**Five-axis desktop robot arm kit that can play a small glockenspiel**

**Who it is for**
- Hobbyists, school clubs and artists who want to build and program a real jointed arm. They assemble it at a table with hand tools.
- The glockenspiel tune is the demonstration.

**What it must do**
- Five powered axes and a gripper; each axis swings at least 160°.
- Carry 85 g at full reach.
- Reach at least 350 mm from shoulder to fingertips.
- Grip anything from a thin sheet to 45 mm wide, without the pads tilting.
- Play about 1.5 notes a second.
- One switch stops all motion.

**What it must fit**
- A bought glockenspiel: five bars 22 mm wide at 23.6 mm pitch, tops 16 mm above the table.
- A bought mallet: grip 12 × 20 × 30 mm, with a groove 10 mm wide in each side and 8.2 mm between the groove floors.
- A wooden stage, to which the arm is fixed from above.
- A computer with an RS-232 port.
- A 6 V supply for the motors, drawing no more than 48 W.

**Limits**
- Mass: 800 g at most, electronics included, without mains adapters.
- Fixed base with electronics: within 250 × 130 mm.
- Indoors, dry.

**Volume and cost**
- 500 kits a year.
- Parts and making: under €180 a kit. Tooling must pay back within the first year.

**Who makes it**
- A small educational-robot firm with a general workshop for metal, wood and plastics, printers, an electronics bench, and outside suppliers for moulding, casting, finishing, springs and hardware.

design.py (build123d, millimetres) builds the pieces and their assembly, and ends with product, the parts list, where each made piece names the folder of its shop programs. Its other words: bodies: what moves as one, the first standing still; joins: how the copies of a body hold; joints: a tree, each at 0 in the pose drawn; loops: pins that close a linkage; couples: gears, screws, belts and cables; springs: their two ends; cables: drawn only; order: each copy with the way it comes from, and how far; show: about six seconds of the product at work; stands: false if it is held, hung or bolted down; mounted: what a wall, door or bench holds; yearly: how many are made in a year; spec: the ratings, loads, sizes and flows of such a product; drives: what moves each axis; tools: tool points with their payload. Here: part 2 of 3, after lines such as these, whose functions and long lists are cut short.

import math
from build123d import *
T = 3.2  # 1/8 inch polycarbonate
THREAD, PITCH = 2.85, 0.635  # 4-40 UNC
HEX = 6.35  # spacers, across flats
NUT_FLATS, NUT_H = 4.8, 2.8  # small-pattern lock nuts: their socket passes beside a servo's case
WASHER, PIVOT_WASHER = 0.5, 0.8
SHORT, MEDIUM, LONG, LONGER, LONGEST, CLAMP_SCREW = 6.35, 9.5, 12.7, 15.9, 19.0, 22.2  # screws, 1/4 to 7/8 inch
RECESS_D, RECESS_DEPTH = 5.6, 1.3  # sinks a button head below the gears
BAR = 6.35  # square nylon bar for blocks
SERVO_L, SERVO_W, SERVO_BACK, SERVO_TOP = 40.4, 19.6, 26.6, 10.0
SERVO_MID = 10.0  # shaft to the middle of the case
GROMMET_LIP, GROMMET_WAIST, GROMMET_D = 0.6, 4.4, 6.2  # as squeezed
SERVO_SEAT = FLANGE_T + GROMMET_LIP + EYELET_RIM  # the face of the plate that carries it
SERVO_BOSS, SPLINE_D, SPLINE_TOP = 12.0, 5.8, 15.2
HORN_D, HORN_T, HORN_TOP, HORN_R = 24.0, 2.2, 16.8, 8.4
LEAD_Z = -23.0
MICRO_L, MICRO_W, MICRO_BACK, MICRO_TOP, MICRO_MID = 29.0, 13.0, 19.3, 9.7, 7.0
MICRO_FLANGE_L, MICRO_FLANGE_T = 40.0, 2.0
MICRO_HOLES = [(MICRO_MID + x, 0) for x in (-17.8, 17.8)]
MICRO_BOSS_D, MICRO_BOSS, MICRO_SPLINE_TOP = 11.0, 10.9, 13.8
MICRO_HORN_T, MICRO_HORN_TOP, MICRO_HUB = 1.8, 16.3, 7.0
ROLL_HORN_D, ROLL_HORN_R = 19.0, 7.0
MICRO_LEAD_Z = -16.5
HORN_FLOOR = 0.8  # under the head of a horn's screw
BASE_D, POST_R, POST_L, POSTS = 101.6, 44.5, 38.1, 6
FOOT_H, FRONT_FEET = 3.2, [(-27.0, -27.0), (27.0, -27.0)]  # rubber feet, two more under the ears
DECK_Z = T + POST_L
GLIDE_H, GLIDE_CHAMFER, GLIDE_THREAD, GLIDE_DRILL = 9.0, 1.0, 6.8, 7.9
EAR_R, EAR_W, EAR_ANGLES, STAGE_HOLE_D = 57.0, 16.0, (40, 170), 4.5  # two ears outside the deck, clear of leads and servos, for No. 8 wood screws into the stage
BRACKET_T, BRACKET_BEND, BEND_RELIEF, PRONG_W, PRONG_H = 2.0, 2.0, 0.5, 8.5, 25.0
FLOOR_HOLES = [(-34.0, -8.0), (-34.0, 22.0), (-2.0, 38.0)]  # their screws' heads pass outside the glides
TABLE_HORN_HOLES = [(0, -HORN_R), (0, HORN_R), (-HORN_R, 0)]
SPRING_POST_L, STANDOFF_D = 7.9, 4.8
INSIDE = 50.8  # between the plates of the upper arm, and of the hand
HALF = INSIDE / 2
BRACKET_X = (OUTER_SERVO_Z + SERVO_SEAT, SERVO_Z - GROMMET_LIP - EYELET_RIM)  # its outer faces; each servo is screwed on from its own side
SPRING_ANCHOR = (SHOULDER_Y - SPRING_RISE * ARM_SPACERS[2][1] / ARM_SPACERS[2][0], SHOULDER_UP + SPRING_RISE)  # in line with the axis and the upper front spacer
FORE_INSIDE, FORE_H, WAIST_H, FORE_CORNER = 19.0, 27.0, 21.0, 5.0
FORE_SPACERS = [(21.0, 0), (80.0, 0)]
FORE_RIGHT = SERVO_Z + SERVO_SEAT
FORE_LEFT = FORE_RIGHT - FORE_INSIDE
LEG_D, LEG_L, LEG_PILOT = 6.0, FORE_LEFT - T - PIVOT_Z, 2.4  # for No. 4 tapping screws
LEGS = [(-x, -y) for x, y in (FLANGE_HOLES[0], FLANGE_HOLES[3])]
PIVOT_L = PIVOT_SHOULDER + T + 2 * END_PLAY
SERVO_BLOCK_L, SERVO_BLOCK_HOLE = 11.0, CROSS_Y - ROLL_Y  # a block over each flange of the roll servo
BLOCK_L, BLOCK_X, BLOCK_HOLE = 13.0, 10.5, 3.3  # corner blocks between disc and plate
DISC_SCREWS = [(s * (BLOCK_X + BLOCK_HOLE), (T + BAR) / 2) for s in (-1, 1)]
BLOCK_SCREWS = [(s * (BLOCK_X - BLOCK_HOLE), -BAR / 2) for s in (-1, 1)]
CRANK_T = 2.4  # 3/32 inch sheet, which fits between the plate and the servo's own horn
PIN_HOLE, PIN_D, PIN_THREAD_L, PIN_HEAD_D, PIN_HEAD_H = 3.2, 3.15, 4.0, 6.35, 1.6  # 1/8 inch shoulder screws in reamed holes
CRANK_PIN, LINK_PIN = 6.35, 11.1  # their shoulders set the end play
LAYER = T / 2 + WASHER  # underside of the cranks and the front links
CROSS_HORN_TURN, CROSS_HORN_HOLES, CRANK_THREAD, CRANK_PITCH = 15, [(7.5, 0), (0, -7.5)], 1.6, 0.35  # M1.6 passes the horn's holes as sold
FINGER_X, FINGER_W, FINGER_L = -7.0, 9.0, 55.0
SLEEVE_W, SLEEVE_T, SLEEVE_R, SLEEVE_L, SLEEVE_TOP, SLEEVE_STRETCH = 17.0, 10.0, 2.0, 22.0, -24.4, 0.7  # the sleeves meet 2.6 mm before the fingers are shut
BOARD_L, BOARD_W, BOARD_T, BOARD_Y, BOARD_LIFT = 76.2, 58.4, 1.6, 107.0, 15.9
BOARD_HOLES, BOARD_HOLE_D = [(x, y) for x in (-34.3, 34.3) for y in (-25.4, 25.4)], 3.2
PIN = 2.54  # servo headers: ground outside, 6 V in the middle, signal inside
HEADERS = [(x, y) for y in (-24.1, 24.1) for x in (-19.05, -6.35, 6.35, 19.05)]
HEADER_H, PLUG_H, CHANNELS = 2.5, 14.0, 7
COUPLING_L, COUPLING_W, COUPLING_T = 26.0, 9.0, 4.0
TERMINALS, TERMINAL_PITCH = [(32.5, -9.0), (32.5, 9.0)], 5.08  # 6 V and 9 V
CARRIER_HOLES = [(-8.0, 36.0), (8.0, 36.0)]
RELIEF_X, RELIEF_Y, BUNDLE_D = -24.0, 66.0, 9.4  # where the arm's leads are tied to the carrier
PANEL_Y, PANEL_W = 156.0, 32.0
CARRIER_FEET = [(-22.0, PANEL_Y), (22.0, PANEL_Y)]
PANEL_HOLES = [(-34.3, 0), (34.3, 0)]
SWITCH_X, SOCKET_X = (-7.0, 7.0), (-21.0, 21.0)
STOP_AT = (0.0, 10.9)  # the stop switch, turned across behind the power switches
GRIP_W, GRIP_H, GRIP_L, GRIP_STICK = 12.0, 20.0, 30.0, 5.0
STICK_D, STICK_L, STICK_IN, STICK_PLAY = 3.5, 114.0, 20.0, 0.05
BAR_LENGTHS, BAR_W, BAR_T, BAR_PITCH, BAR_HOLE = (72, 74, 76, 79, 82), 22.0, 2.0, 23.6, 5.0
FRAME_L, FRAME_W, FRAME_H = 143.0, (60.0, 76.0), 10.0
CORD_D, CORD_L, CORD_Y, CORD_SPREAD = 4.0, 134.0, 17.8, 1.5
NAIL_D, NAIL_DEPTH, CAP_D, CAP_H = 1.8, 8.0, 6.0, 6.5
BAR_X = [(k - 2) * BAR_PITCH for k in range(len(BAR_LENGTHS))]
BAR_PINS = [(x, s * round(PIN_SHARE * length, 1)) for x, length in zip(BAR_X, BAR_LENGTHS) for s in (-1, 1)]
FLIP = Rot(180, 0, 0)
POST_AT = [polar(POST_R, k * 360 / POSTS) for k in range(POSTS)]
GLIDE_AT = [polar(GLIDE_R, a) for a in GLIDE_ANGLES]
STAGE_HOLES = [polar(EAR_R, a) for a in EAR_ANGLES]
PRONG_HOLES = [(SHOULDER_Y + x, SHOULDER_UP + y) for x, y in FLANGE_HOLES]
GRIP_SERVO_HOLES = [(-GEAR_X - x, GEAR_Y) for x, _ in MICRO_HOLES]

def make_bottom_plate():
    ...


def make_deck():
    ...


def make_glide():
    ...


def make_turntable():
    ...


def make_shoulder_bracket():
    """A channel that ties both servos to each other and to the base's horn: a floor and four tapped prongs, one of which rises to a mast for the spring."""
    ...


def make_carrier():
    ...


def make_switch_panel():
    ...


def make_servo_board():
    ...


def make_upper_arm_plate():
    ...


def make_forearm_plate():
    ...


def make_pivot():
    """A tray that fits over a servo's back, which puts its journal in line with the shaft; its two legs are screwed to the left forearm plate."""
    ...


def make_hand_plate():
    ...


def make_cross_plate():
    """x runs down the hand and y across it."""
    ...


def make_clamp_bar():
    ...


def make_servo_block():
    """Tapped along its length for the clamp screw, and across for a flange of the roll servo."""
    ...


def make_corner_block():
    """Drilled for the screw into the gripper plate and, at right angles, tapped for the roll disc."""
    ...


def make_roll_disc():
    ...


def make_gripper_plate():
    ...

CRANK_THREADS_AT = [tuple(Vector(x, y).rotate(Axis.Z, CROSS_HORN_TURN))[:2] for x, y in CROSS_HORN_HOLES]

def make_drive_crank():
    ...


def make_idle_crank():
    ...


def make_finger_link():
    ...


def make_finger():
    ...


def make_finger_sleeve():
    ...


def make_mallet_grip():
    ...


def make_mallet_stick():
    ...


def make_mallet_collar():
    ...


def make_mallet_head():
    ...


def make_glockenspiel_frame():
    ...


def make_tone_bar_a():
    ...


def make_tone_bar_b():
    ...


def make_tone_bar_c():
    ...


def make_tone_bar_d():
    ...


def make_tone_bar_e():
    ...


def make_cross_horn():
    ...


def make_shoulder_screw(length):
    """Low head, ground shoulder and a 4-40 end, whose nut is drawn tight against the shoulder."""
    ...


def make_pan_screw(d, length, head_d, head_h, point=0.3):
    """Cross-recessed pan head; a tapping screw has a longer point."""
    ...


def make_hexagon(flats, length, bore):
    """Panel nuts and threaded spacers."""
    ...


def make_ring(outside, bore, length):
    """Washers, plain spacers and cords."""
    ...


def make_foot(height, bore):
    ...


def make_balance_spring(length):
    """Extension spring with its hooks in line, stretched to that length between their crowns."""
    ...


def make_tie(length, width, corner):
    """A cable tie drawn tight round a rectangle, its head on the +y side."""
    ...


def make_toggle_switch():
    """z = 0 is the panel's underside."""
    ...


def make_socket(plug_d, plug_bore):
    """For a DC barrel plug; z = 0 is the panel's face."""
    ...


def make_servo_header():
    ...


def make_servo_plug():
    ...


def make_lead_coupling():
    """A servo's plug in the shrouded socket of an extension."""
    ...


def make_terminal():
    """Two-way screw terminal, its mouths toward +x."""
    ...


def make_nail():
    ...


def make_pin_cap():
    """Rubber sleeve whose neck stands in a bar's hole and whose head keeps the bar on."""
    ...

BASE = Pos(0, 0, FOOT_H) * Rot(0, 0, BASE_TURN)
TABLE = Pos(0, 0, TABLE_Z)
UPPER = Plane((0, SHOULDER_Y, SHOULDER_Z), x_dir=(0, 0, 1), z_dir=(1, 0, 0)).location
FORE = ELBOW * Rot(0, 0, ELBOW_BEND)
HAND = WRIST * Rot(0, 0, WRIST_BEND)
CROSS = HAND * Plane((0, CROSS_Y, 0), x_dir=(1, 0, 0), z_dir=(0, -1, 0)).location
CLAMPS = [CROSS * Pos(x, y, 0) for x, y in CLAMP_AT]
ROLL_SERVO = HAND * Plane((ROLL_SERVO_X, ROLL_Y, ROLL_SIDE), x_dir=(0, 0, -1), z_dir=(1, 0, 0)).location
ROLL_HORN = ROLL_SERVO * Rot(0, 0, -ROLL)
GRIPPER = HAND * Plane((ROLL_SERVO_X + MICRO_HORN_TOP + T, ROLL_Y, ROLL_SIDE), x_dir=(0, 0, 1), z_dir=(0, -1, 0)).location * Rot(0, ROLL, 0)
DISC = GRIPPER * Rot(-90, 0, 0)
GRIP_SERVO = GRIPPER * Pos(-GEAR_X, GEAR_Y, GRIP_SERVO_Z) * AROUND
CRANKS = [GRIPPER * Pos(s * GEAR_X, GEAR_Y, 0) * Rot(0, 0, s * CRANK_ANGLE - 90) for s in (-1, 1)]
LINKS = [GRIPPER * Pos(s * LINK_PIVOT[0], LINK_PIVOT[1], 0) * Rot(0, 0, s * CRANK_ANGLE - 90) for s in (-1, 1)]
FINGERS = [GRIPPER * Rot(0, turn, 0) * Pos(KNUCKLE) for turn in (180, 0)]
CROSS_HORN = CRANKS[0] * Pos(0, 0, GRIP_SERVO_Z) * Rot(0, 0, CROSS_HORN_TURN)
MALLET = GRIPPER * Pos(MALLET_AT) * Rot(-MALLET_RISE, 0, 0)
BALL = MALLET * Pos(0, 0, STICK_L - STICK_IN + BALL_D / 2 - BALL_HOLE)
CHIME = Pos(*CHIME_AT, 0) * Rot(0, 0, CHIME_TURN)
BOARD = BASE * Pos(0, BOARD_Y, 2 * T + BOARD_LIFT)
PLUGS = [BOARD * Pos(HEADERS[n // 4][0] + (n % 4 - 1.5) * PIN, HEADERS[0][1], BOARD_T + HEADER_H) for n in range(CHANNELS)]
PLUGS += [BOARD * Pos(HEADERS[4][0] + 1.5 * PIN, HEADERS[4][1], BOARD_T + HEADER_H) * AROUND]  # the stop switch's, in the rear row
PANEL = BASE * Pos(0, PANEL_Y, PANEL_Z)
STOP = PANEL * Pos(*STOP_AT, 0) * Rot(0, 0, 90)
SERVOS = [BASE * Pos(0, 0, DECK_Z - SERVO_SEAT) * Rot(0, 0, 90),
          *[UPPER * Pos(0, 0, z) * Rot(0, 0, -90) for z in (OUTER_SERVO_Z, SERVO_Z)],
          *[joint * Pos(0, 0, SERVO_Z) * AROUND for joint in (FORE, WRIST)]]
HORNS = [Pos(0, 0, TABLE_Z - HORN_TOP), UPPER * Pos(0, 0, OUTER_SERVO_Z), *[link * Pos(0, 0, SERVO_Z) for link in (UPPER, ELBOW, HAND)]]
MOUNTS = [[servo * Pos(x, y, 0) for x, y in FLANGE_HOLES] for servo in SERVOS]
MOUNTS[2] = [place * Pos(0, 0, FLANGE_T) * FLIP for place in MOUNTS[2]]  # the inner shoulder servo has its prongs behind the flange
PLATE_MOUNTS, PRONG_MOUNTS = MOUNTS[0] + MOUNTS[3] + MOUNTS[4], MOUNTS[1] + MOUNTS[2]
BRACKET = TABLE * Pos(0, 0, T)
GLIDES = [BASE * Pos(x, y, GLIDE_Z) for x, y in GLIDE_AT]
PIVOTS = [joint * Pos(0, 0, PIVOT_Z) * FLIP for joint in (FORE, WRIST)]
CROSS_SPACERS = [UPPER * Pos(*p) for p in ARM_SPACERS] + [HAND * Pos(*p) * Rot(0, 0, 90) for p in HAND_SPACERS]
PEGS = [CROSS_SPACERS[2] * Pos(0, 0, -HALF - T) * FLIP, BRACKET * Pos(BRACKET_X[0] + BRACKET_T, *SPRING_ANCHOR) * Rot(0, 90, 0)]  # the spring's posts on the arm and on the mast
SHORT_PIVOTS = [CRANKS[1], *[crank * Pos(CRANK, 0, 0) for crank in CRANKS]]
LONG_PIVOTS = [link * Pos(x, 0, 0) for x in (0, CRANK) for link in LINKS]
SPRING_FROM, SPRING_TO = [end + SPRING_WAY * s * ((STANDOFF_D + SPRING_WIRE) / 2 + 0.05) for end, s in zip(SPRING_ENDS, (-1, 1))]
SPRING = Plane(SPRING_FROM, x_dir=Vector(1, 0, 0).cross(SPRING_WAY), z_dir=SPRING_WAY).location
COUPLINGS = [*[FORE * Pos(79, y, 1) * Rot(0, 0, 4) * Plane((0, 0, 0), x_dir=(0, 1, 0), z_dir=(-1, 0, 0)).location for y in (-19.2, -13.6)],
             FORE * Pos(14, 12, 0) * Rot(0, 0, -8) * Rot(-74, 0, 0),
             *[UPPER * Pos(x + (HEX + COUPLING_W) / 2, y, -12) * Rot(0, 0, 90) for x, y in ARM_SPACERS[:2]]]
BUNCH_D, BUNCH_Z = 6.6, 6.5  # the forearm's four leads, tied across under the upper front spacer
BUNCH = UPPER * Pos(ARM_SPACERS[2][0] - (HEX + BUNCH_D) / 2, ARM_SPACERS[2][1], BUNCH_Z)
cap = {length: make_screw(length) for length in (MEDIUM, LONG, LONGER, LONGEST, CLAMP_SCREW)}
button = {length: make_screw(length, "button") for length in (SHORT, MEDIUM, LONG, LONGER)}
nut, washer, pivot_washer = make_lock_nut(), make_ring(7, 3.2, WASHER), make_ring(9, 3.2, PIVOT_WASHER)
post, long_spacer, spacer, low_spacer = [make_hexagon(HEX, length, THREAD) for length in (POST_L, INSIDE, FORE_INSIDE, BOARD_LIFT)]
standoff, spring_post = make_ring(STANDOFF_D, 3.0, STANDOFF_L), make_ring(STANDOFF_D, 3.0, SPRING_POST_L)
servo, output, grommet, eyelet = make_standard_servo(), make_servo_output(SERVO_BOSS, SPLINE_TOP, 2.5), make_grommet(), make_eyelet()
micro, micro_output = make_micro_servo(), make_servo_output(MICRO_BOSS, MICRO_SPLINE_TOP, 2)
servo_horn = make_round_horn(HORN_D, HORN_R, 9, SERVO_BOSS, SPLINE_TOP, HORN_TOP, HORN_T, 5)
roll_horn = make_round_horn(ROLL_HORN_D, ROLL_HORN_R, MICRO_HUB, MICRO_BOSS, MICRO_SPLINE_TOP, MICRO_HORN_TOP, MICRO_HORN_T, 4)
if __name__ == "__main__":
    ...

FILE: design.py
    horn_screw, micro_horn_screw = make_pan_screw(2.5, 6, 5, 2.1), make_pan_screw(2, 5, 4, 1.6)
    tapping, long_tapping, thick_tapping = make_pan_screw(2.2, 8, 4.2, 1.8, 1.7), make_pan_screw(2.2, 9.5, 4.2, 1.8, 1.7), make_pan_screw(2.9, 9.5, 5.5, 2.4, 2.3)
    crank_screw, crank_pin, link_pin = make_pan_screw(CRANK_THREAD, 4, 3.2, 1.3), make_shoulder_screw(CRANK_PIN), make_shoulder_screw(LINK_PIN)
    glide, pivot = make_glide(), make_pivot()
    base_foot, carrier_foot = make_foot(FOOT_H, STAGE_HOLE_D), make_foot(FOOT_H + T, 0)
    upper_plate, fore_plate, hand_plate = make_upper_arm_plate(), make_forearm_plate(), make_hand_plate()
    link, finger, sleeve = make_finger_link(), make_finger(), make_finger_sleeve()
    clamp_bar, servo_block, block = make_clamp_bar(), make_servo_block(), make_corner_block()
    switch, header, terminal = make_toggle_switch(), make_servo_header(), make_terminal()
    plug, switch_nut, socket_nut = make_servo_plug(), make_hexagon(8, 2, 6), make_hexagon(11, 2, 8)
    coupling, coupling_tie = make_lead_coupling(), make_tie(7.4, HEX + COUPLING_W, 1.5)
    cord, nail, pin_cap = make_ring(CORD_D, 2, CORD_L), make_nail(), make_pin_cap()
    bar_at = [CHIME * Pos(x, 0, FRAME_H + CORD_D) for x in BAR_X]

    assembly = Compound(children=[
        BASE * make_bottom_plate(),  # Bottom plate-1
        BASE * Pos(0, 0, DECK_Z) * make_deck(),  # Deck-1
        *[BASE * Pos(x, y, T) * post for x, y in POST_AT],  # Post
        *[BASE * Pos(x, y, DECK_Z + T) * button[MEDIUM] for x, y in POST_AT],  # Post screw
        *[BASE * Pos(x, y, 0) * FLIP * button[LONG] for x, y in POST_AT + CARRIER_HOLES],  # Bottom screw
        *[BASE * Pos(x, y, 0) * base_foot for x, y in STAGE_HOLES + FRONT_FEET],  # Base foot
        *[place * glide for place in GLIDES],  # Glide
        *[place * Pos(0, 0, GLIDE_THREAD - LONGER) * FLIP * cap[LONGER] for place in GLIDES],  # Glide screw
        *[BASE * Pos(x, y, DECK_Z) * FLIP * Rot(0, 0, 90) * nut for x, y in GLIDE_AT],  # Glide lock nut
        BASE * Pos(0, 0, T) * make_carrier(),  # Carrier-1
        *[BASE * Pos(x, y, 2 * T) * nut for x, y in CARRIER_HOLES],  # Carrier lock nut
        *[BASE * Pos(x, y, T) * carrier_foot for x, y in CARRIER_FEET],  # Carrier foot
        BOARD * make_servo_board(),  # Servo board-1
        *[BOARD * Pos(x, y, -BOARD_LIFT) * low_spacer for x, y in BOARD_HOLES],  # Board spacer
        *[BOARD * Pos(x, y, -BOARD_LIFT - T) * FLIP * cap[MEDIUM] for x, y in BOARD_HOLES],  # Board screw
        *[BOARD * Pos(x, y, BOARD_T) * cap[MEDIUM] for x, y in BOARD_HOLES],  # Board screw
        *[BOARD * Pos(x, y, BOARD_T) * header for x, y in HEADERS],  # Servo header
        *[BOARD * Pos(x, y, BOARD_T) * terminal for x, y in TERMINALS],  # Power terminal
        *[place * plug for place in PLUGS],  # Servo plug
        PANEL * make_switch_panel(),  # Switch panel-1
        *[PANEL * Pos(x, y, -FORE_INSIDE) * spacer for x, y in PANEL_HOLES],  # Panel spacer
        *[PANEL * Pos(x, y, -FORE_INSIDE - T) * FLIP * cap[MEDIUM] for x, y in PANEL_HOLES],  # Panel screw
        *[PANEL * Pos(x, y, T) * cap[MEDIUM] for x, y in PANEL_HOLES],  # Panel screw
        *[PANEL * Pos(x, 0, 0) * switch for x in SWITCH_X],  # Power switch
        STOP * switch,  # Stop switch-1
        *[PANEL * Pos(x, y, T) * switch_nut for x, y in [(x, 0) for x in SWITCH_X] + [STOP_AT]],  # Switch nut
        PANEL * Pos(SOCKET_X[0], 0, T) * make_socket(3.5, 1.35),  # Logic socket-1
        PANEL * Pos(SOCKET_X[1], 0, T) * make_socket(5.5, 2.5),  # Power socket-1
        *[PANEL * Pos(x, 0, 0) * FLIP * socket_nut for x in SOCKET_X],  # Socket nut

        *[place * servo for place in SERVOS[:3] + SERVOS[4:]],  # Standard servo
        *[place * output for place in HORNS[:3] + HORNS[4:]],  # Standard servo output
        SERVOS[3] * servo,  # Metal-geared servo-1
        HORNS[3] * output,  # Metal-geared servo output-1
        *[place * servo_horn for place in HORNS],  # Servo horn
        *[place * Pos(0, 0, SPLINE_TOP + HORN_FLOOR) * horn_screw for place in HORNS],  # Horn screw
        *[place * Pos(0, y, HORN_TOP + T) * tapping for place in HORNS[1:] for y in (-HORN_R, HORN_R)],  # Tapping screw
        *[place * grommet for mount in MOUNTS for place in mount],  # Servo grommet
        *[place * eyelet for mount in MOUNTS for place in mount],  # Servo eyelet
        *[place * Pos(0, 0, SERVO_SEAT + T) * cap[LONG] for place in PLATE_MOUNTS],  # Flange screw
        *[place * Pos(0, 0, -GROMMET_LIP) * FLIP * nut for place in PLATE_MOUNTS],  # Flange lock nut
        *[place * Pos(0, 0, -GROMMET_LIP) * FLIP * cap[MEDIUM] for place in PRONG_MOUNTS],  # Prong screw

        TABLE * make_turntable(),  # Turntable-1
        BRACKET * make_shoulder_bracket(),  # Shoulder bracket-1
        *[TABLE * Pos(x, y, 0) * FLIP * button[SHORT] for x, y in FLOOR_HOLES],  # Bracket screw
        *[BRACKET * Pos(x, y, BRACKET_T) * long_tapping for x, y in TABLE_HORN_HOLES],  # Turntable screw
        SPRING * make_balance_spring((SPRING_TO - SPRING_FROM).length),  # Balance spring-1

        *[UPPER * Pos(0, 0, z) * upper_plate for z in (-HALF - T, HALF)],  # Upper arm plate
        *[place * Pos(0, 0, -HALF) * long_spacer for place in CROSS_SPACERS],  # Cross spacer
        *[place * Pos(0, 0, HALF + T) * cap[MEDIUM] for place in CROSS_SPACERS],  # Right spacer screw
        *[place * Pos(0, 0, -HALF - T) * FLIP * cap[MEDIUM] for place in CROSS_SPACERS[:2] + CROSS_SPACERS[3:]],  # Left spacer screw
        *[peg * spring_post for peg in PEGS],  # Spring post
        *[peg * Pos(0, 0, SPRING_POST_L) * washer for peg in PEGS],  # Spring washer
        PEGS[0] * Pos(0, 0, SPRING_POST_L + WASHER) * cap[LONGEST],  # Spring screw-1
        PEGS[1] * Pos(0, 0, SPRING_POST_L + WASHER) * button[LONG],  # Mast screw-1

        *[FORE * Pos(0, 0, z) * fore_plate for z in (FORE_LEFT - T, FORE_RIGHT)],  # Forearm plate
        *[FORE * Pos(x, y, FORE_LEFT) * spacer for x, y in FORE_SPACERS],  # Forearm spacer
        *[FORE * Pos(x, y, FORE_LEFT - T) * FLIP * cap[MEDIUM] for x, y in FORE_SPACERS],  # Forearm screw
        *[FORE * Pos(x, y, FORE_RIGHT + T) * cap[MEDIUM] for x, y in FORE_SPACERS],  # Forearm screw
        *[place * pivot for place in PIVOTS],  # Pivot
        *[place * Pos(0, 0, PIVOT_L) * pivot_washer for place in PIVOTS],  # Pivot washer
        *[place * Pos(0, 0, PIVOT_L + PIVOT_WASHER) * thick_tapping for place in PIVOTS],  # Pivot screw
        *[place * Pos(x, y, -LEG_L - T) * FLIP * thick_tapping for place in PIVOTS for x, y in LEGS],  # Pivot leg screw

        *[HAND * Pos(0, 0, z) * hand_plate for z in (-HALF - T, HALF)],  # Hand plate
        CROSS * Pos(0, 0, -T) * make_cross_plate(),  # Cross plate-1
        *[place * Pos(0, 0, -T - HEX - BAR / 2) * clamp_bar for place in CLAMPS],  # Clamp bar
        *[place * Pos(0, 0, -T - HEX - BAR) * FLIP * pivot_washer for place in CLAMPS],  # Clamp washer
        *[place * Pos(0, 0, -T - HEX - BAR - PIVOT_WASHER) * FLIP * cap[CLAMP_SCREW] for place in CLAMPS],  # Clamp screw
        *[place * servo_block for place in CLAMPS],  # Servo block
        *[ROLL_SERVO * Pos(x, y, MICRO_FLANGE_T) * cap[MEDIUM] for x, y in MICRO_HOLES],  # Roll servo screw
        *[place * micro for place in (ROLL_SERVO, GRIP_SERVO)],  # Micro servo
        *[place * micro_output for place in (ROLL_HORN, CROSS_HORN)],  # Micro servo output
        *[place * Pos(0, 0, MICRO_SPLINE_TOP + HORN_FLOOR) * micro_horn_screw for place in (ROLL_HORN, CROSS_HORN)],  # Micro horn screw
        ROLL_HORN * roll_horn,  # Roll horn-1
        *[ROLL_HORN * Pos(0, y, MICRO_HORN_TOP + T) * tapping for y in (-ROLL_HORN_R, ROLL_HORN_R)],  # Tapping screw

        DISC * make_roll_disc(),  # Roll disc-1
        GRIPPER * Pos(0, 0, -T / 2) * make_gripper_plate(),  # Gripper plate-1
        *[GRIPPER * Pos(s * BLOCK_X, -BAR / 2, -(T + BAR) / 2) * Rot(0, 0, 90 - 90 * s) * block for s in (-1, 1)],  # Corner block
        *[GRIPPER * Pos(x, y, -T / 2 - BAR) * FLIP * button[MEDIUM] for x, y in BLOCK_SCREWS],  # Block screw
        *[DISC * Pos(x, y, T) * cap[MEDIUM] for x, y in DISC_SCREWS],  # Disc screw
        *[GRIP_SERVO * Pos(x, y, MICRO_FLANGE_T) * standoff for x, y in MICRO_HOLES],  # Servo standoff
        *[GRIPPER * Pos(*at, T / 2 - sunk) * button[LONGER] for at, sunk in zip(GRIP_SERVO_HOLES, (RECESS_DEPTH, 0))],  # Standoff screw
        *[GRIP_SERVO * Pos(x, y, 0) * FLIP * nut for x, y in MICRO_HOLES],  # Standoff lock nut
        CROSS_HORN * make_cross_horn(),  # Cross horn-1
        *[CROSS_HORN * Pos(x, y, MICRO_HORN_TOP) * crank_screw for x, y in CROSS_HORN_HOLES],  # Crank screw
        CRANKS[0] * Pos(0, 0, LAYER) * make_drive_crank(),  # Drive crank-1
        CRANKS[1] * Pos(0, 0, LAYER) * make_idle_crank(),  # Idle crank-1
        *[place * Pos(0, 0, z) * link for place in LINKS for z in (LAYER, -LAYER - T)],  # Finger link
        *[place * Pos(0, 0, -T / 2) * finger for place in FINGERS],  # Finger
        *[place * Pos(FINGER_X, SLEEVE_TOP, 0) * Rot(90, 0, 0) * sleeve for place in FINGERS],  # Finger sleeve
        *[place * Pos(0, 0, CRANK_PIN - T / 2) * crank_pin for place in SHORT_PIVOTS],  # Crank pin
        *[place * Pos(0, 0, T / 2) * washer for place in SHORT_PIVOTS],  # Crank washer
        *[place * Pos(0, 0, -T / 2) * FLIP * Rot(0, 0, 90) * nut for place in SHORT_PIVOTS],  # Crank lock nut
        *[place * Pos(0, 0, LINK_PIN - LAYER - T) * link_pin for place in LONG_PIVOTS],  # Link pin
        *[place * Pos(0, 0, z) * washer for place in LONG_PIVOTS for z in (T / 2, -LAYER)],  # Link washer
        *[place * Pos(0, 0, -LAYER - T) * FLIP * Rot(0, 0, 90) * nut for place in LONG_PIVOTS],  # Link lock nut

        *[place * coupling for place in COUPLINGS],  # Lead coupling
        *[place * Pos(0, HEX / 2, COUPLING_L / 2) * Rot(0, 0, 180) * coupling_tie for place in COUPLINGS[3:]],  # Coupling tie
        FORE * Pos(16, -17, -1.5) * Rot(0, 0, 20) * Rot(90, 0, 0) * make_tie(4.4, 8.4, 2.1),  # Lead tie-1
        BUNCH * Pos(HEX / 2, 0, 0) * Rot(-45, 0, 0) * make_tie(HEX + BUNCH_D, 14, 2),  # Bunch tie-1
        BASE * Pos(RELIEF_X, RELIEF_Y, T + (T + BUNDLE_D) / 2) * Rot(0, 0, 90) * Rot(90, 0, 0) * make_tie(BUNDLE_D, T + BUNDLE_D, 0.1),  # Relief tie-1

        MALLET * Pos(0, GRIP_H / 2 - GRIP_STICK, 0) * make_mallet_grip(),  # Mallet grip-1
        MALLET * Pos(0, 0, -STICK_IN) * make_mallet_stick(),  # Mallet stick-1
        MALLET * make_mallet_collar(),  # Mallet collar-1
        BALL * make_mallet_head(),  # Mallet head-1
        CHIME * make_glockenspiel_frame(),  # Glockenspiel frame-1
        *[CHIME * Pos(0, s * CORD_Y, FRAME_H + CORD_D / 2) * Rot(0, 0, s * CORD_SPREAD) * Rot(0, 90, 0) * Pos(0, 0, -CORD_L / 2) * cord for s in (-1, 1)],  # Bar cord
        bar_at[0] * make_tone_bar_a(),  # Tone bar A-1
        bar_at[1] * make_tone_bar_b(),  # Tone bar B-1
        bar_at[2] * make_tone_bar_c(),  # Tone bar C-1
        bar_at[3] * make_tone_bar_d(),  # Tone bar D-1
        bar_at[4] * make_tone_bar_e(),  # Tone bar E-1
        *[CHIME * Pos(x, y, FRAME_H) * pin_cap for x, y in BAR_PINS],  # Pin cap
        *[CHIME * Pos(x, y, FRAME_H + CORD_D + BAR_T + CAP_H) * nail for x, y in BAR_PINS],  # Bar nail
    ])


# ================================================================ product
def of(piece, *numbers):
    return [f"{piece}-{n}" for n in numbers]


def span(piece, first, last):
    return of(piece, *range(first, last + 1))


def spot(frame, x=0, y=0, z=0):
    return [round(v, 3) for v in (frame * Pos(x, y, z)).position]


def way(frame, x=0, y=0, z=1):
    return [round(v, 5) for v in (frame * Pos(x, y, z)).position - frame.position]


def thread(male, z0, z1, d=THREAD, pitch=PITCH):
    return {"male": male, "d": d, "pitch": pitch, "from": [0, 0, z0], "to": [0, 0, z1]}


def tapped(start, end, d=THREAD, pitch=PITCH):
    return {"male": False, "d": d, "pitch": pitch, "from": start, "to": end}


def made(folder, material, finish, **more):
    return {"folder": folder, "material": material, "finish": finish, **more}


def bought(name, material, finish, **more):
    return {"bought": name, "material": material, "finish": finish, **more}


def screw(length, head="cap"):
    inches = {SHORT: "1/4", MEDIUM: "3/8", LONG: "1/2", LONGER: "5/8", LONGEST: "3/4", CLAMP_SCREW: "7/8"}[length]
    kind = {"cap": "socket cap", "button": "socket button head"}[head]
    return bought(f"4-40 x {inches} inch {kind} screw", "steel", "blackened steel", threads=[thread(True, 0, -length)])


def shoulder_screw(length, inches):
    return bought(f"low-head shoulder screw 1/8 x {inches} inch, 4-40", "steel", "blackened steel", threads=[thread(True, -length, -length - PIN_THREAD_L)])


def hex_spacer(length):
    return bought(f"nylon hex spacer 4-40, 6.35 x {length}", "PA6", BLACK, threads=[thread(False, 0, length)])


YELLOW, BLACK, GREY, WHITE = "#d9ad2b plastic", "#1b1b1d plastic", "#2e3033 plastic", "#ecebe4 plastic"
STANDARD = "standard hobby servo 6 V, 0.54 N m, 330 deg/s, with gearbox and potentiometer"
METAL_GEARED = "standard-size metal-geared hobby servo 6 V, 0.94 N m, 300 deg/s, with gearbox and potentiometer"  # in the same case
MICRO = "micro hobby servo 6 V, 0.3 N m, 430 deg/s, with gearbox and potentiometer"
MALLET_NAME, CHIME_NAME = "glockenspiel mallet with a thick, grooved grip", "five-note glockenspiel"
LOCK_NUT = bought("4-40 small-pattern nylon-insert lock nut, 3/16 inch across flats", "steel", "blackened steel", threads=[thread(False, 0, NUT_H)])
NYLON_WASHER = {"bought": "NYLON M3", "finish": BLACK}

PIECES = {
    "Bottom plate": made("bottom_plate", "PC", YELLOW),
    "Deck": made("deck", "PC", YELLOW, threads=[tapped([*at, T], [*at, 0]) for at in GLIDE_AT]),
    "Turntable": made("turntable", "PC", YELLOW),
    "Carrier": made("carrier", "PC", YELLOW),
    "Switch panel": made("switch_panel", "PC", YELLOW),
    "Upper arm plate": made("upper_arm_plate", "PC", YELLOW),
    "Forearm plate": made("forearm_plate", "PC", YELLOW),
    "Hand plate": made("hand_plate", "PC", YELLOW),
    "Cross plate": made("cross_plate", "PC", YELLOW),
    "Gripper plate": made("gripper_plate", "PC", YELLOW, threads=[tapped([*at, T], [*at, 0]) for at in BLOCK_SCREWS]),
    "Clamp bar": made("clamp_bar", "PA6", BLACK),
    "Servo block": made("servo_block", "PA6", BLACK, threads=[thread(False, 0, SERVO_BLOCK_L), tapped([BAR / 2, 0, SERVO_BLOCK_HOLE], [-BAR / 2, 0, SERVO_BLOCK_HOLE])]),
    "Corner block": made("corner_block", "PA6", BLACK, threads=[tapped([BLOCK_HOLE, BAR / 2, 0], [BLOCK_HOLE, -BAR / 2, 0])]),
    "Roll disc": made("roll_disc", "PC", GREY),
    "Drive crank": made("drive_crank", "PC", GREY, threads=[tapped([*at, CRANK_T], [*at, 0], CRANK_THREAD, CRANK_PITCH) for at in CRANK_THREADS_AT]),
    "Idle crank": made("idle_crank", "PC", GREY),
    "Finger link": made("finger_link", "PC", GREY),
    "Finger": made("finger", "PC", GREY),
    "Finger sleeve": made("finger_sleeve", "silicone", "#a4a79c rubber"),
    "Shoulder bracket": made("shoulder_bracket", "aluminium 5052-H32", "#1b1b1d anodised", threads=[
        *[tapped([*at, 0], [*at, BRACKET_T]) for at in FLOOR_HOLES],
        *[tapped([BRACKET_X[0], *at], [BRACKET_X[0] + BRACKET_T, *at]) for at in [*PRONG_HOLES, SPRING_ANCHOR]],
        *[tapped([BRACKET_X[1], *at], [BRACKET_X[1] - BRACKET_T, *at]) for at in PRONG_HOLES]]),
    "Glide": made("glide", "acetal (POM)", BLACK, threads=[thread(False, 0, GLIDE_THREAD)]),
    "Pivot": made("pivot", "PA6", BLACK),
    "Servo board": made("servo_board", "FR4", "green"),
    "Mallet grip": bought(MALLET_NAME, "beech", "black paint", prop=True),
    "Mallet stick": bought(MALLET_NAME, "beech", "beech", prop=True),
    "Mallet collar": bought(MALLET_NAME, "maple", WHITE, prop=True),
    "Mallet head": bought(MALLET_NAME, "beech", "#12509c paint", prop=True),
    "Glockenspiel frame": bought(CHIME_NAME, "maple", "maple", prop=True),
    **{f"Tone bar {c}": bought(CHIME_NAME, "steel", "#857c82 paint", prop=True) for c in "ABCDE"},
    **dict.fromkeys(["Bar cord", "Pin cap"], bought(CHIME_NAME, "rubber", "black rubber", prop=True)),
    "Bar nail": bought(CHIME_NAME, "steel", "zinc steel", prop=True),

    "Balance spring": bought("extension spring 7 x 0.8, 38 coils, free length 44, 0.45 N/mm", "spring steel", "blackened steel", flexible=True),
    "Lead coupling": bought("keyed 3-pin plug and socket of a servo extension, 3 A", "PA6", GREY, grams=1),
    **dict.fromkeys(["Coupling tie", "Lead tie", "Bunch tie", "Relief tie"], bought("cable tie 2.5 x 100", "PA6", BLACK, flexible=True)),
    "Servo plug": bought("3-pin servo plug, 2.54 mm, 3 A", "PA6", BLACK, grams=0.4),  # fits its header either way round; with 6 V in the middle, that does no harm
    "Standard servo": bought(STANDARD, "ABS", BLACK, grams=41),
    "Standard servo output": bought(STANDARD, "PA6", WHITE, grams=2, threads=[thread(False, SPLINE_TOP, SPLINE_TOP - 7, 2.5, 0.45)]),
    "Metal-geared servo": bought(METAL_GEARED, "ABS", BLACK, grams=53),
    "Metal-geared servo output": bought(METAL_GEARED, "brass", "brass", grams=2, threads=[thread(False, SPLINE_TOP, SPLINE_TOP - 7, 2.5, 0.45)]),
    "Micro servo": bought(MICRO, "ABS", GREY, grams=18),
    "Micro servo output": bought(MICRO, "PA6", WHITE, grams=1, threads=[thread(False, MICRO_SPLINE_TOP, MICRO_SPLINE_TOP - 7, 2, 0.4)]),
    "Servo horn": bought("round servo horn 24 mm, 24-tooth spline", "PA6", WHITE),
    "Roll horn": bought("round servo horn 19 mm, 24-tooth spline", "PA6", WHITE),
    "Cross horn": bought("cross servo horn 26 mm, 24-tooth spline", "PA6", "#45484c plastic"),
    "Servo grommet": bought("servo mounting grommet 6.2 x 4", "rubber", "black rubber"),
    "Servo eyelet": bought("servo mounting eyelet 3.4 x 3.9", "brass", "brass"),
    "Horn screw": {"bought": "ISO7045 M2.5x6", "finish": "blackened steel"},
    "Micro horn screw": {"bought": "ISO7045 M2x5", "finish": "blackened steel"},
    "Tapping screw": {"bought": "TAPPING 2.2x8", "finish": "blackened steel"},  # No. 2 x 5/16 inch: its full thread passes right through the horn
    "Turntable screw": {"bought": "TAPPING 2.2x9.5", "finish": "blackened steel"},
    **dict.fromkeys(["Pivot screw", "Pivot leg screw"], {"bought": "TAPPING 2.9x9.5", "finish": "blackened steel"}),
    "Crank screw": bought("M1.6 x 4 pan head screw with a nylon locking patch", "steel", "blackened steel", threads=[thread(True, 0, -4, CRANK_THREAD, CRANK_PITCH)]),
    **dict.fromkeys(["Board screw", "Panel screw", "Prong screw", "Right spacer screw", "Left spacer screw", "Forearm screw", "Roll servo screw", "Disc screw"], screw(MEDIUM)),
    "Flange screw": screw(LONG),
    "Glide screw": screw(LONGER),
    "Spring screw": screw(LONGEST),
    "Clamp screw": screw(CLAMP_SCREW),
    "Bracket screw": screw(SHORT, "button"),
    **dict.fromkeys(["Post screw", "Block screw"], screw(MEDIUM, "button")),
    **dict.fromkeys(["Bottom screw", "Mast screw"], screw(LONG, "button")),
    "Standoff screw": screw(LONGER, "button"),
    "Crank pin": shoulder_screw(CRANK_PIN, "1/4"),
    "Link pin": shoulder_screw(LINK_PIN, "7/16"),
    **dict.fromkeys(["Carrier lock nut", "Glide lock nut", "Flange lock nut", "Standoff lock nut", "Crank lock nut", "Link lock nut"], LOCK_NUT),
    **dict.fromkeys(["Spring washer", "Crank washer", "Link washer"], NYLON_WASHER),
    **dict.fromkeys(["Pivot washer", "Clamp washer"], bought("nylon washer 9 x 3.2 x 0.8", "PA6", BLACK)),
    "Post": hex_spacer(POST_L),
    "Cross spacer": hex_spacer(INSIDE),
    **dict.fromkeys(["Forearm spacer", "Panel spacer"], hex_spacer(FORE_INSIDE)),
    "Board spacer": hex_spacer(BOARD_LIFT),
    "Spring post": bought("nylon spacer 4.8 x 3 x 7.9", "PA6", BLACK),
    "Servo standoff": bought("nylon spacer 4.8 x 3 x 6.4", "PA6", BLACK),
    "Base foot": bought("self-adhesive rubber ring foot 12 x 4.5 x 3.2", "rubber", "black rubber"),
    "Carrier foot": bought("self-adhesive rubber foot 12 x 6.4", "rubber", "black rubber"),
    "Servo header": bought("pin header 3 x 4, 2.54 mm, 3 A", "PBT-GF30", BLACK, grams=0.8),
    "Power terminal": bought("two-way screw terminal 5.08 mm, 15 A", "PA6", "#2f8f4e plastic", grams=2.5),
    "Power switch": bought("miniature toggle switch, on-off, 12 V 10 A", "bakelite", "chrome", grams=4, threads=[thread(True, 0, 8.5, 6, 0.75)]),
    "Stop switch": bought("miniature toggle switch, on-off, red, gold contacts", "bakelite", "#8f231c plastic", grams=4, threads=[thread(True, 0, 8.5, 6, 0.75)]),
    "Switch nut": bought("panel nut M6 x 0.75", "brass", "nickel", threads=[thread(False, 0, 2, 6, 0.75)]),
    "Power socket": bought("high-current DC panel socket 5.5 x 2.5, 12 V 11 A", "PBT-GF30", BLACK, grams=2.5, threads=[thread(True, 0, -11, 8, 0.75)]),
    "Logic socket": bought("DC panel socket 3.5 x 1.35, 12 V 1 A", "PBT-GF30", BLACK, grams=2.5, threads=[thread(True, 0, -11, 8, 0.75)]),  # so that 9 V can't reach the servos
    "Socket nut": bought("panel nut M8 x 0.75", "brass", "nickel", threads=[thread(False, 0, 2, 8, 0.75)]),
}


# Cases, outputs and flange fasteners, in the order of SERVOS
CASES = [*of("Standard servo", 1, 2, 3), "Metal-geared servo-1", "Standard servo-4"]
OUTPUTS = [case.replace("servo-", "servo output-") for case in CASES]
FLANGE_SCREWS = [span("Flange screw", 1, 4), span("Prong screw", 1, 4), span("Prong screw", 5, 8), span("Flange screw", 5, 8), span("Flange screw", 9, 12)]
FLANGE_NUTS = [span("Flange lock nut", 1, 4), [], [], span("Flange lock nut", 5, 8), span("Flange lock nut", 9, 12)]


def servo_case_copies(n):
    """A servo's case with what bolts it down."""
    return [CASES[n - 1], *span("Servo grommet", 4 * n - 3, 4 * n), *span("Servo eyelet", 4 * n - 3, 4 * n), *FLANGE_SCREWS[n - 1], *FLANGE_NUTS[n - 1]]


def servo_output_copies(n):
    return [OUTPUTS[n - 1], f"Servo horn-{n}", f"Horn screw-{n}"]


# The mallet is only pinched between the sleeves, and would drop if the fingers opened; it is listed with the gripper
MALLET_COPIES = ["Mallet grip-1", "Mallet stick-1", "Mallet collar-1", "Mallet head-1"]
BODIES = {
    "base": ["Bottom plate-1"],
    "turret": ["Turntable-1", *servo_output_copies(1), *span("Turntable screw", 1, 3), *servo_case_copies(2), *servo_case_copies(3), "Shoulder bracket-1", *span("Bracket screw", 1, 3),
               "Spring post-2", "Spring washer-2", "Mast screw-1", "Balance spring-1"],
    "upper arm": [*of("Upper arm plate", 1, 2), *servo_output_copies(2), *servo_output_copies(3), *servo_output_copies(4), *span("Tapping screw", 1, 6), *span("Cross spacer", 1, 4),
                  *span("Right spacer screw", 1, 4), *span("Left spacer screw", 1, 3), "Spring post-1", "Spring washer-1", "Spring screw-1", *of("Lead coupling", 4, 5), *of("Coupling tie", 1, 2), "Bunch tie-1"],
    "forearm": [*of("Forearm plate", 1, 2), *servo_case_copies(4), *servo_case_copies(5), *of("Forearm spacer", 1, 2), *span("Forearm screw", 1, 4), *span("Lead coupling", 1, 3), "Lead tie-1",
                *[copy for piece in ("Pivot", "Pivot washer", "Pivot screw") for copy in of(piece, 1, 2)], *span("Pivot leg screw", 1, 4)],
    "hand": [*of("Hand plate", 1, 2), *servo_output_copies(5), *of("Tapping screw", 7, 8), *of("Cross spacer", 5, 6), *of("Right spacer screw", 5, 6), *of("Left spacer screw", 4, 5), "Cross plate-1",
             *[copy for piece in ("Clamp bar", "Clamp washer", "Clamp screw", "Servo block", "Roll servo screw") for copy in of(piece, 1, 2)], "Micro servo-1"],
    "gripper": ["Gripper plate-1", "Roll disc-1", "Roll horn-1", "Micro servo output-1", "Micro horn screw-1", *of("Tapping screw", 9, 10), *of("Disc screw", 1, 2), *of("Corner block", 1, 2), *of("Block screw", 1, 2),
                "Micro servo-2", *of("Servo standoff", 1, 2), *of("Standoff screw", 1, 2), *of("Standoff lock nut", 1, 2), "Crank pin-1", "Crank washer-1", "Crank lock nut-1", *MALLET_COPIES],
    "left crank": ["Drive crank-1", "Cross horn-1", "Micro servo output-2", "Micro horn screw-2", *of("Crank screw", 1, 2)],
    "right crank": ["Idle crank-1"],
    "left links": [*of("Finger link", 1, 2), *of("Link pin", 1, 3), *of("Link lock nut", 1, 3), *of("Link washer", 1, 2, 5, 6)],
    "right links": [*of("Finger link", 3, 4), *of("Link pin", 2, 4), *of("Link lock nut", 2, 4), *of("Link washer", 3, 4, 7, 8)],
    "left finger": ["Finger-1", "Finger sleeve-1", "Crank pin-2", "Crank washer-2", "Crank lock nut-2"],
    "right finger": ["Finger-2", "Finger sleeve-2", "Crank pin-3", "Crank washer-3", "Crank lock nut-3"],
}

RIGHT, LEFT, ABOVE, BELOW = [1, 0, 0], [-1, 0, 0], [0, 0, 1], [0, 0, -1]
FRONT, BACK = way(GRIPPER), way(GRIPPER, z=-1)


def hinge(name, on, moves, at, axis, travel=None):
    return {"name": name, "type": "hinge", "on": on, "moves": moves, "at": at, "axis": axis, **({"range": travel} if travel else {})}


def put(copies, side, travel=30, **more):
    return {"put": [copies] if isinstance(copies, str) else copies, "from": side, "travel": travel, **more}


def group(name, *steps):
    return {"group": name, "steps": list(steps)}


def first(*copies):
    return {"put": list(copies)}


def servo_group(n):
    """A servo with its four grommets pushed into the slots of its flanges, and an eyelet into each."""
    return group(f"servo {n}", first(CASES[n - 1], OUTPUTS[n - 1]),
                 put(span("Servo grommet", 4 * n - 3, 4 * n - 2), way(SERVOS[n - 1], -1, 0, 0), 12), put(span("Servo grommet", 4 * n - 1, 4 * n), way(SERVOS[n - 1], 1, 0, 0), 12),
                 put(span("Servo eyelet", 4 * n - 3, 4 * n), way(MOUNTS[n - 1][0]), 8))


def bolt_servo(n):
    return [put(FLANGE_SCREWS[n - 1], way(SERVOS[n - 1]), 14), put(FLANGE_NUTS[n - 1], way(SERVOS[n - 1], z=-1), 9)]


def fit_horn(n):
    return [put(f"Servo horn-{n}", way(SERVOS[n - 1]), 6), put(f"Horn screw-{n}", way(SERVOS[n - 1]), 10)]


ORDER = [
    *[servo_group(n) for n in range(1, 6)],
    *[group(f"glide screw {n}", first(f"Glide screw-{n}"), put(f"Glide lock nut-{n}", ABOVE, 16)) for n in range(1, 6)],
    # The spring's eyes pass neither post nor washer sideways, so each goes on its post before the washer and screw
    group("turntable", first("Shoulder bracket-1"), put("Spring post-2", RIGHT, 10), put("Balance spring-1", RIGHT, 10), put("Spring washer-2", RIGHT, 10), put("Mast screw-1", RIGHT, 14),
          put("Turntable-1", BELOW), put(span("Bracket screw", 1, 3), BELOW)),

    # The glides are set and locked from below at the end of this group, while no bottom plate is in the way
    group("deck", first("Deck-1"), put("@servo 1", BELOW), *bolt_servo(1), *[put(f"@glide screw {n}", BELOW) for n in range(1, 6)], put(span("Glide", 1, 5), ABOVE),
          put(span("Post", 1, 6), BELOW), put(span("Post screw", 1, 6), ABOVE), *fit_horn(1), put("@turntable", ABOVE), put(span("Turntable screw", 1, 3), ABOVE)),
    group("board", first("Servo board-1"), put(span("Servo header", 1, 8) + of("Power terminal", 1, 2), ABOVE)),
    group("panel", first("Switch panel-1"), put(of("Power switch", 1, 2) + ["Stop switch-1"], BELOW), put(of("Switch nut", 1, 2, 3), ABOVE), put(["Logic socket-1", "Power socket-1"], ABOVE), put(of("Socket nut", 1, 2), BELOW)),
    group("carrier", first("Carrier-1"), put(span("Board spacer", 1, 4) + of("Panel spacer", 1, 2), ABOVE), put(span("Board screw", 1, 4) + of("Panel screw", 1, 2), BELOW), put(of("Carrier foot", 1, 2), BELOW),
          put("@board", ABOVE), put(span("Board screw", 5, 8), ABOVE), put("@panel", ABOVE), put(of("Panel screw", 3, 4), ABOVE)),
    group("left forearm plate", first("Forearm plate-1"), put(of("Pivot", 1, 2), LEFT), put(span("Pivot leg screw", 1, 4), RIGHT)),
    group("forearm", first("Forearm plate-2"), put("@servo 4", LEFT), put("@servo 5", LEFT), *bolt_servo(4), *bolt_servo(5), put(of("Forearm spacer", 1, 2), LEFT), put(of("Forearm screw", 3, 4), RIGHT),
          put("@left forearm plate", LEFT), put(of("Forearm screw", 1, 2), LEFT), *fit_horn(4), *fit_horn(5)),
    group("roll unit", first("Micro servo-1", "Micro servo output-1"), put(of("Servo block", 1, 2), way(CROSS, z=-1), 15), put(of("Roll servo screw", 1, 2), BELOW), put("Roll horn-1", BELOW), put("Micro horn screw-1", BELOW)),
    *[group(f"clamp {n}", first(f"Clamp screw-{n}"), put(f"Clamp washer-{n}", way(CROSS)), put(f"Clamp bar-{n}", way(CROSS))) for n in (1, 2)],
    group("roll disc", first("Roll disc-1"), put(of("Corner block", 1, 2), BELOW), put(of("Disc screw", 1, 2), ABOVE)),
    # The gripper is built on the bench, face down: its pins stand on their heads, and each washer and layer drops over them
    group("drive crank", first("Drive crank-1"), put("Cross horn-1", FRONT), put(of("Crank screw", 1, 2) + ["Crank pin-2"], FRONT), put("Crank washer-2", BACK)),
    group("idle crank", first("Idle crank-1"), put(of("Crank pin", 1, 3), FRONT), put(of("Crank washer", 1, 3), BACK)),
    group("left link", first("Finger link-1"), put(of("Link pin", 1, 3), FRONT), put(of("Link washer", 1, 5), BACK)),
    group("right link", first("Finger link-3"), put(of("Link pin", 2, 4), FRONT), put(of("Link washer", 3, 7), BACK)),
    group("gripper", first("Gripper plate-1"), put(of("Standoff screw", 1, 2), FRONT), put(of("Servo standoff", 1, 2), BACK), put(["Micro servo-2", "Micro servo output-2"], BACK), put(of("Standoff lock nut", 1, 2), BACK, 9),
          put("@drive crank", FRONT), put("Micro horn screw-2", FRONT), put("@idle crank", FRONT), put("@left link", FRONT), put("@right link", FRONT),
          put(of("Finger", 1, 2), BACK), put(of("Link washer", 2, 4, 6, 8) + span("Crank lock nut", 1, 3), BACK), put(of("Finger link", 2, 4), BACK), put(span("Link lock nut", 1, 4), BACK),
          put(of("Finger sleeve", 1, 2), BELOW, 32)),
    group("mallet", first("Mallet grip-1"), put("Mallet stick-1", way(MALLET)), put("Mallet collar-1", way(MALLET), 110), put("Mallet head-1", way(MALLET))),

    first("Bottom plate-1"), put(span("Base foot", 1, 4), BELOW), put("@carrier", ABOVE), put(of("Bottom screw", 7, 8), BELOW), put(of("Carrier lock nut", 1, 2), ABOVE),
    put("@deck", ABOVE, 60), put(span("Bottom screw", 1, 6), BELOW),
    put("@servo 2", LEFT), put(FLANGE_SCREWS[1], LEFT), *fit_horn(2),
    put("Upper arm plate-1", RIGHT, 10), put(of("Tapping screw", 1, 2), RIGHT, 10),
    put("@servo 3", ABOVE, 50), put(FLANGE_SCREWS[2], RIGHT), *fit_horn(3),
    put(span("Cross spacer", 1, 4), RIGHT), put(span("Left spacer screw", 1, 3), LEFT, aside={"Balance spring-1": [0, -10, 0]}),
    put("Spring post-1", LEFT), put("Spring washer-1", LEFT), put("Spring screw-1", LEFT),  # the spring's free eye is pulled up to take this post
    put("@forearm", RIGHT), put("Pivot washer-1", LEFT), put("Pivot screw-1", LEFT),
    put("Upper arm plate-2", RIGHT), put(span("Tapping screw", 3, 6) + span("Right spacer screw", 1, 4), RIGHT),
    put("Hand plate-2", RIGHT), put(of("Tapping screw", 7, 8), RIGHT), put(of("Cross spacer", 5, 6), LEFT), put(of("Right spacer screw", 5, 6), RIGHT), put("Cross plate-1", LEFT, 60),
    put("Hand plate-1", LEFT), put(of("Left spacer screw", 4, 5) + ["Pivot washer-2"], LEFT), put("Pivot screw-2", LEFT),
    put("@roll unit", way(CROSS)), put("@clamp 1", way(CROSS, z=-1)), put("@clamp 2", way(CROSS, z=-1)),
    put("@roll disc", BELOW), put(of("Tapping screw", 9, 10), BELOW), put("@gripper", BELOW, 15), put(of("Block screw", 1, 2), BACK),
    put("Lead coupling-2", ABOVE), put("Lead coupling-1", ABOVE), put("Lead coupling-3", [0, -1, 0], 20), put("Lead coupling-4", [0, -1, 0]), put("Lead coupling-5", [0, 1, 0]),
    {"put": of("Coupling tie", 1, 2) + ["Lead tie-1", "Bunch tie-1", "Relief tie-1"], "in_place": "tied"},
    *[put(copy, ABOVE, 10) for copy in span("Servo plug", 1, CHANNELS + 1)], put("@mallet", BELOW, 35),
    put("Glockenspiel frame-1", [0, -1, 0], 80), put(of("Bar cord", 1, 2), ABOVE, 10), put([f"Tone bar {c}-1" for c in "ABCDE"], ABOVE, 10), put(span("Pin cap", 1, 10), ABOVE, 14), put(span("Bar nail", 1, 10), ABOVE, 21),
]

# ---------------------------------------------------------------- wiring
WIRE_D, WIRE_COLOURS = 1.2, ("black rubber", "#8f231c rubber", "#d2ae55 rubber")  # ground, 6 V, signal
POWER_WIRE_D = 1.8  # 18 AWG with a thin wall
FRAMES = {"base": BASE, "turret": TABLE, "upper arm": UPPER, "forearm": FORE, "hand": HAND, "gripper": GRIPPER}


def on(body, *points):
    """Points of a route, given in their link's own frame."""
    return [(body, (FRAMES[body] * Pos(p)).position) for p in points]


def headings(points):
    return [((b - a).normalized() + (c - b).normalized()).normalized() for a, b, c in zip(points, points[1:], points[2:])]


def strand(route, ways, across, radius, phase, twist):
    """One strand of a twisted bundle that follows the route."""
    out = []
    for n, ((body, point), along) in enumerate(zip(route, ways)):
        across = (across - along * across.dot(along)).normalized()
        out.append((body, point + across.rotate(Axis((0, 0, 0), along), phase + twist * n) * radius))
    return out


def lead(start, route, end):
    """Three twisted wires. start and end: a body, a frame (z along the wires, y across them) and their pitch."""
    ways = headings([start[1].position, *[p for _, p in route], end[1].position])
    wires = []
    for k, colour in enumerate(WIRE_COLOURS):
        head, tail = [[body, spot(frame, y=(k - 1) * pitch), way(frame)] for body, frame, pitch in (start, end)]
        middle = strand(route, ways, Vector(way(start[1], 0, 1, 0)), 0.62 * WIRE_D, 120 * k + 180, 60)
        wires.append({"d": WIRE_D, "finish": colour, "through": [head, *[[body, list(p), list(w)] for (body, p), w in zip(middle, ways)], tail]})
    return wires


def outlet(body, servo, micro=False):
    x, z = (MICRO_MID - MICRO_L / 2, MICRO_LEAD_Z) if micro else (SERVO_MID - SERVO_L / 2, LEAD_Z)
    return body, servo * Pos(x - 1.5, 0, z) * Rot(0, -90, 0), WIRE_D


def coupling_end(n, z):
    return "forearm" if n < 3 else "upper arm", COUPLINGS[n] * Pos(0, 0, z), PIN


def channel(n):
    return "base", PLUGS[n] * Pos(0, 0, PLUG_H) * Rot(0, 180, 0), PIN


# The elbow's bow: from the gap before the elbow servo to the tie on the upper arm, 115 mm for the 95 that the far end of the range takes
BOW = [*on("forearm", (16.5, 13, 1), (26, 22, 9), (37, 32, 19)), *on("upper arm", (77, 43, 26), (65, 39, 26), (62, 28, 18), (66, 18, 8.5), (66.7, 7.6, BUNCH_Z), (65.5, 0.5, BUNCH_Z))]
BOW_WAYS = headings([p for _, p in BOW])

# The bundle: down the upper arm, in a bow for the shoulder's swing, in a loop for the base's to its tie on the carrier, and up to the board
TRUNK = [*on("upper arm", (46, 0, 2), (36, -6, -3)), *on("turret", (-11, 27, 51), (-18, 44, 57), (-22, 61, 55), (-22, 70, 41), (-14, 67, 26), (-5, 58, 13)),
         *on("base", (21, 58, 43), (9, 61, 30), (-15, 61, 36), (-38, 63, 43), (-50, 65, 31), (-47, RELIEF_Y, 16), *[(RELIEF_X + x, RELIEF_Y, 2 * T + BUNDLE_D / 2 + 0.3) for x in (-12, 0, 12)],
             (3, 69, 15), (12, 72.5, 29), (13, 79, 48), (4, 85, 60))]
TRUNK_WAYS = headings([p for _, p in TRUNK])


def bow(k):
    """Place k in the elbow's bow."""
    return strand(BOW[1:-1], BOW_WAYS, Vector(1, 0, 0), 1.9, 90 * k, 0)


def trunk(k, n):
    """Place k in the bundle, and on to channel n."""
    return [*strand(TRUNK[1:-1], TRUNK_WAYS, Vector(1, 0, 0), 2.8, 60 * k, 15), ("base", (PLUGS[n] * Pos(6, 0, PLUG_H + 20 - 1.7 * n)).position)]


def power_wire(colour, *points):
    return {"d": POWER_WIRE_D, "finish": colour, "through": [["base", spot(frame, *at), way(frame, *along)] for frame, at, along in points]}


def feed(side):
    """Socket to switch, switch to the terminal's plus, and socket to its minus."""
    socket, switch, mouth = PANEL * Pos(SOCKET_X[side], 0, T - 15), PANEL * Pos(SWITCH_X[side], 0, -13.5), BOARD * Pos(*TERMINALS[1 - side], BOARD_T + 4)
    inward = -math.copysign(1, SOCKET_X[side])

    def run(pole):
        y, out = pole * TERMINAL_PITCH / 2, 4 * side - pole + 1
        lane = PANEL_Y - 12 + out
        return [(BASE, (33, lane, 9 + 3 * side), (1, 0, 0)), (BASE, (47 + out, (lane + BOARD_Y + TERMINALS[1 - side][1] + y) / 2, 16), (0, -1, 0.3)),
                (mouth, (6, y, 0), (-1, 0, 0)), (mouth, (1, y, 0), (-1, 0, 0))]

    return [power_wire(WIRE_COLOURS[1], (socket, (0, 2.5, 0), (inward, 0, -0.3)), (switch, (0, 0, 0), (inward, 0, 0.3))),
            power_wire(WIRE_COLOURS[1], (switch, (0, -4.7, 0), (0.5, -0.6, -0.4)), *run(-1)),
            power_wire(WIRE_COLOURS[0], (socket, (0, -2.5, 0), (0.5, -0.8, -0.4)), *run(1))]


def stop_leads():
    """Ground and signal from the stop switch, up between panel and board, to its plug."""
    return [{**power_wire(WIRE_COLOURS[k], (PANEL, (x, STOP_AT[1], -13.5), (0, -1, 0)), (PANEL, (lane, 0, -11.5), (0, -1, 0)),
                          (PANEL, (lane, -17.9, -5.4), (0, 0, 1)), (PANEL, (lane, -17.9, 5.6), (0, 0, 1)),
                          (PANEL, (-7, -20 - 1.5 * k, 22.6 + 1.75 * k), (-1, -0.2, 0)), (PLUGS[CHANNELS], (0, (k - 1) * PIN, PLUG_H), (0, 0, -1))), "d": WIRE_D}
            for k, x, lane in ((0, 0, 0), (2, 4.7, 2.2))]


# Rail 6 V, 10 A from a mains adapter: Power socket-1, Power switch-2 (it cuts all seven servos, and the arm sinks), 18 AWG wire, Power terminal-1, fuse, middle pins of the headers.
# Stalled, the servos take 4 x 1.1 (standard) + 2.0 (elbow) + 2 x 0.75 (micro) = 7.9 A; holding the payload at full reach, 3.4 A.
# The 5 A fuse in its holder passes the 7.9 A of a start, and opens on a short or a reversed supply.
# Rail 9 V, 0.1 A from a second adapter: Logic socket-1, Power switch-1, Power terminal-2, the board's 5 V regulator (which falls back on the 6 V rail).
# Each servo holds its own driver and potentiometer, and takes ground, 6 V and pulses by one lead of 22 AWG:
# channel 0 base, 1 inner and 2 outer shoulder, 3 elbow, 4 wrist, 5 roll, 6 grip. No brakes, fans or other sensors. The computer plugs into the RS-232 socket.
# Stop switch-1 grounds the signal pin of a spare place while the arm may move; once it opens, the controller repeats the last pulses and the servos hold.
# Channel 2 follows channel 1 with an offset and gain of its own, trimmed until the pair draws no current with the arm upright and unloaded.
CABLES = [
    *feed(1), *feed(0), *stop_leads(),
    *lead(outlet("base", SERVOS[0]), on("base", (-7, -19, 13), (-16, -11, 11), (-17, 14, 17), (-8, 36, 21), (16, 31, 24), (40, 22, 31), (53, 18, 38), (51, 22, 48), (33, 34, 49), (30, 50, 46), (31, 70, 38), (20, 90, 43),
                                         (-4, 96, 48), (-21, 91, 53)), channel(0)),
    *lead(outlet("turret", SERVOS[2]), [*on("turret", (-13, -16, 19), (-6, -29, 25), (-3, -35, 40)), *on("upper arm", (36, 32, -9), (44, 23, -17), (52, 13, -21))], coupling_end(3, 0)),
    *lead(coupling_end(3, COUPLING_L), [*on("upper arm", (50.5, 2.5, 22), (41, -0.5, 15)), *trunk(0, 1)], channel(1)),
    *lead(outlet("turret", SERVOS[1]), [*on("turret", (-69, -14, 22), (-67, -7, 32), (-62, 14, 31), (-57, 38, 29), (-51, 49, 12), (-39, 55, -2), (-22, 57, -3)), *trunk(3, 2)[7:]], channel(2)),
    *lead(outlet("forearm", SERVOS[3]), [*on("forearm", (18.5, 5, -14.8), (19, 17, -12)), *bow(2), *on("upper arm", (66, -0.5, -1), (68, -2, -13), (62.5, -5, -21.5))], coupling_end(4, 0)),
    *lead(coupling_end(4, COUPLING_L), [*on("upper arm", (51, -13.5, 22.5), (40, -15, 14)), *trunk(5, 3)], channel(3)),
    *lead(outlet("forearm", SERVOS[4]), on("forearm", (140, 0, -11), (140.5, -1, -4), (135, -10, -1), (122, -18, -1), (100, -16, -3), (80, -13, -6), (54, -14, -6), (34, -22, -4.5), (17, -19, -3.9),
                                           (12.2, -8, -2.8), (12.5, 3, -2.2)), coupling_end(2, 0)),
    *lead(coupling_end(2, COUPLING_L), [*on("upper arm", (73, 22, 10), (60, 34, 7), (50, 36, -3), (55, 28, -9), (63, 20, -1)), *bow(3)[-1:], *on("upper arm", (60, 0, 1), (48, 0, -1)), *trunk(2, 4)], channel(4)),
    *lead(outlet("hand", ROLL_SERVO, True), [*on("hand", (20.5, 1, 20), (19, 14, 19)), *on("forearm", (80, 30, 12), (55, 30, 8), (46, 20, 4), (58, 15, 1), (79, 14, 0), (87, 4, 0), (86.5, -8, 0))], coupling_end(1, 0)),
    *lead(coupling_end(1, COUPLING_L), [*on("forearm", (34, -23, -1.5), (17, -19, -1.5), (15, -7, -1.2), (17.5, 4, -1.5), (22, 14, 0.5)), *bow(1), *on("upper arm", (59, -0.5, 5), (48, 0, 2.5)), *trunk(1, 5)], channel(5)),
    *lead(outlet("gripper", GRIP_SERVO, True), [*on("gripper", (14, -14.3, -26.5)), *on("hand", (73, 33, 34), (63, 32, 50), (48, 30, 53), (31, 27, 45), (21, 24, 26)),
                                                 *on("forearm", (80, 26.5, 15), (62, 26, 10), (56, 20, 3), (64, 15.5, -3), (80, 14, -3.5), (87, 4, -3.2), (87.5, -11, -2.5))], coupling_end(0, 0)),
    *lead(coupling_end(0, COUPLING_L), [*on("forearm", (33, -26, 1), (17, -19, 0.8), (12.5, -8, 0.8), (16, 2, 1.5), (21, 12, 5)), *bow(0), *on("upper arm", (60, 0, 8), (48, 0, 6)), *trunk(4, 6)], channel(6)),
]

NOTES = [(-6.1, 2.8, 3.2), (0.2, 1.1, 4.9), (3.3, 0.8, 5.2), (9.9, 1.0, 5.0), (16.4, 2.4, 3.6)]  # taught base, shoulder and elbow for each bar, 6 mm beside its nails, which the stick clears by 3.5 or more
TUNE, WRIST_RAISED, WRIST_STRUCK = (4, 4, 3, 4, 1, 2, 0), -12, 4


def move(seconds, *angles):
    return {"move": dict(zip(("base", "shoulder", "elbow", "wrist", "roll"), angles)), "seconds": seconds}


SHOW = [move(0.7, -40, -15, -20, -35, 45), move(1.0, 52, 20, -45, -25, -50), move(0.6, *NOTES[TUNE[0]], 2 * WRIST_RAISED, 0),
        *[step for bar in TUNE for step in (move(0.32, *NOTES[bar], WRIST_RAISED, 0), move(0.16, *NOTES[bar], WRIST_STRUCK, 0))], move(0.4, 0, 0, 0, 0, 0)]

product = {
    "name": "Five-axis servo robot arm with gripper",
    "yearly": 500,
    "pieces": PIECES,
    "bodies": BODIES,
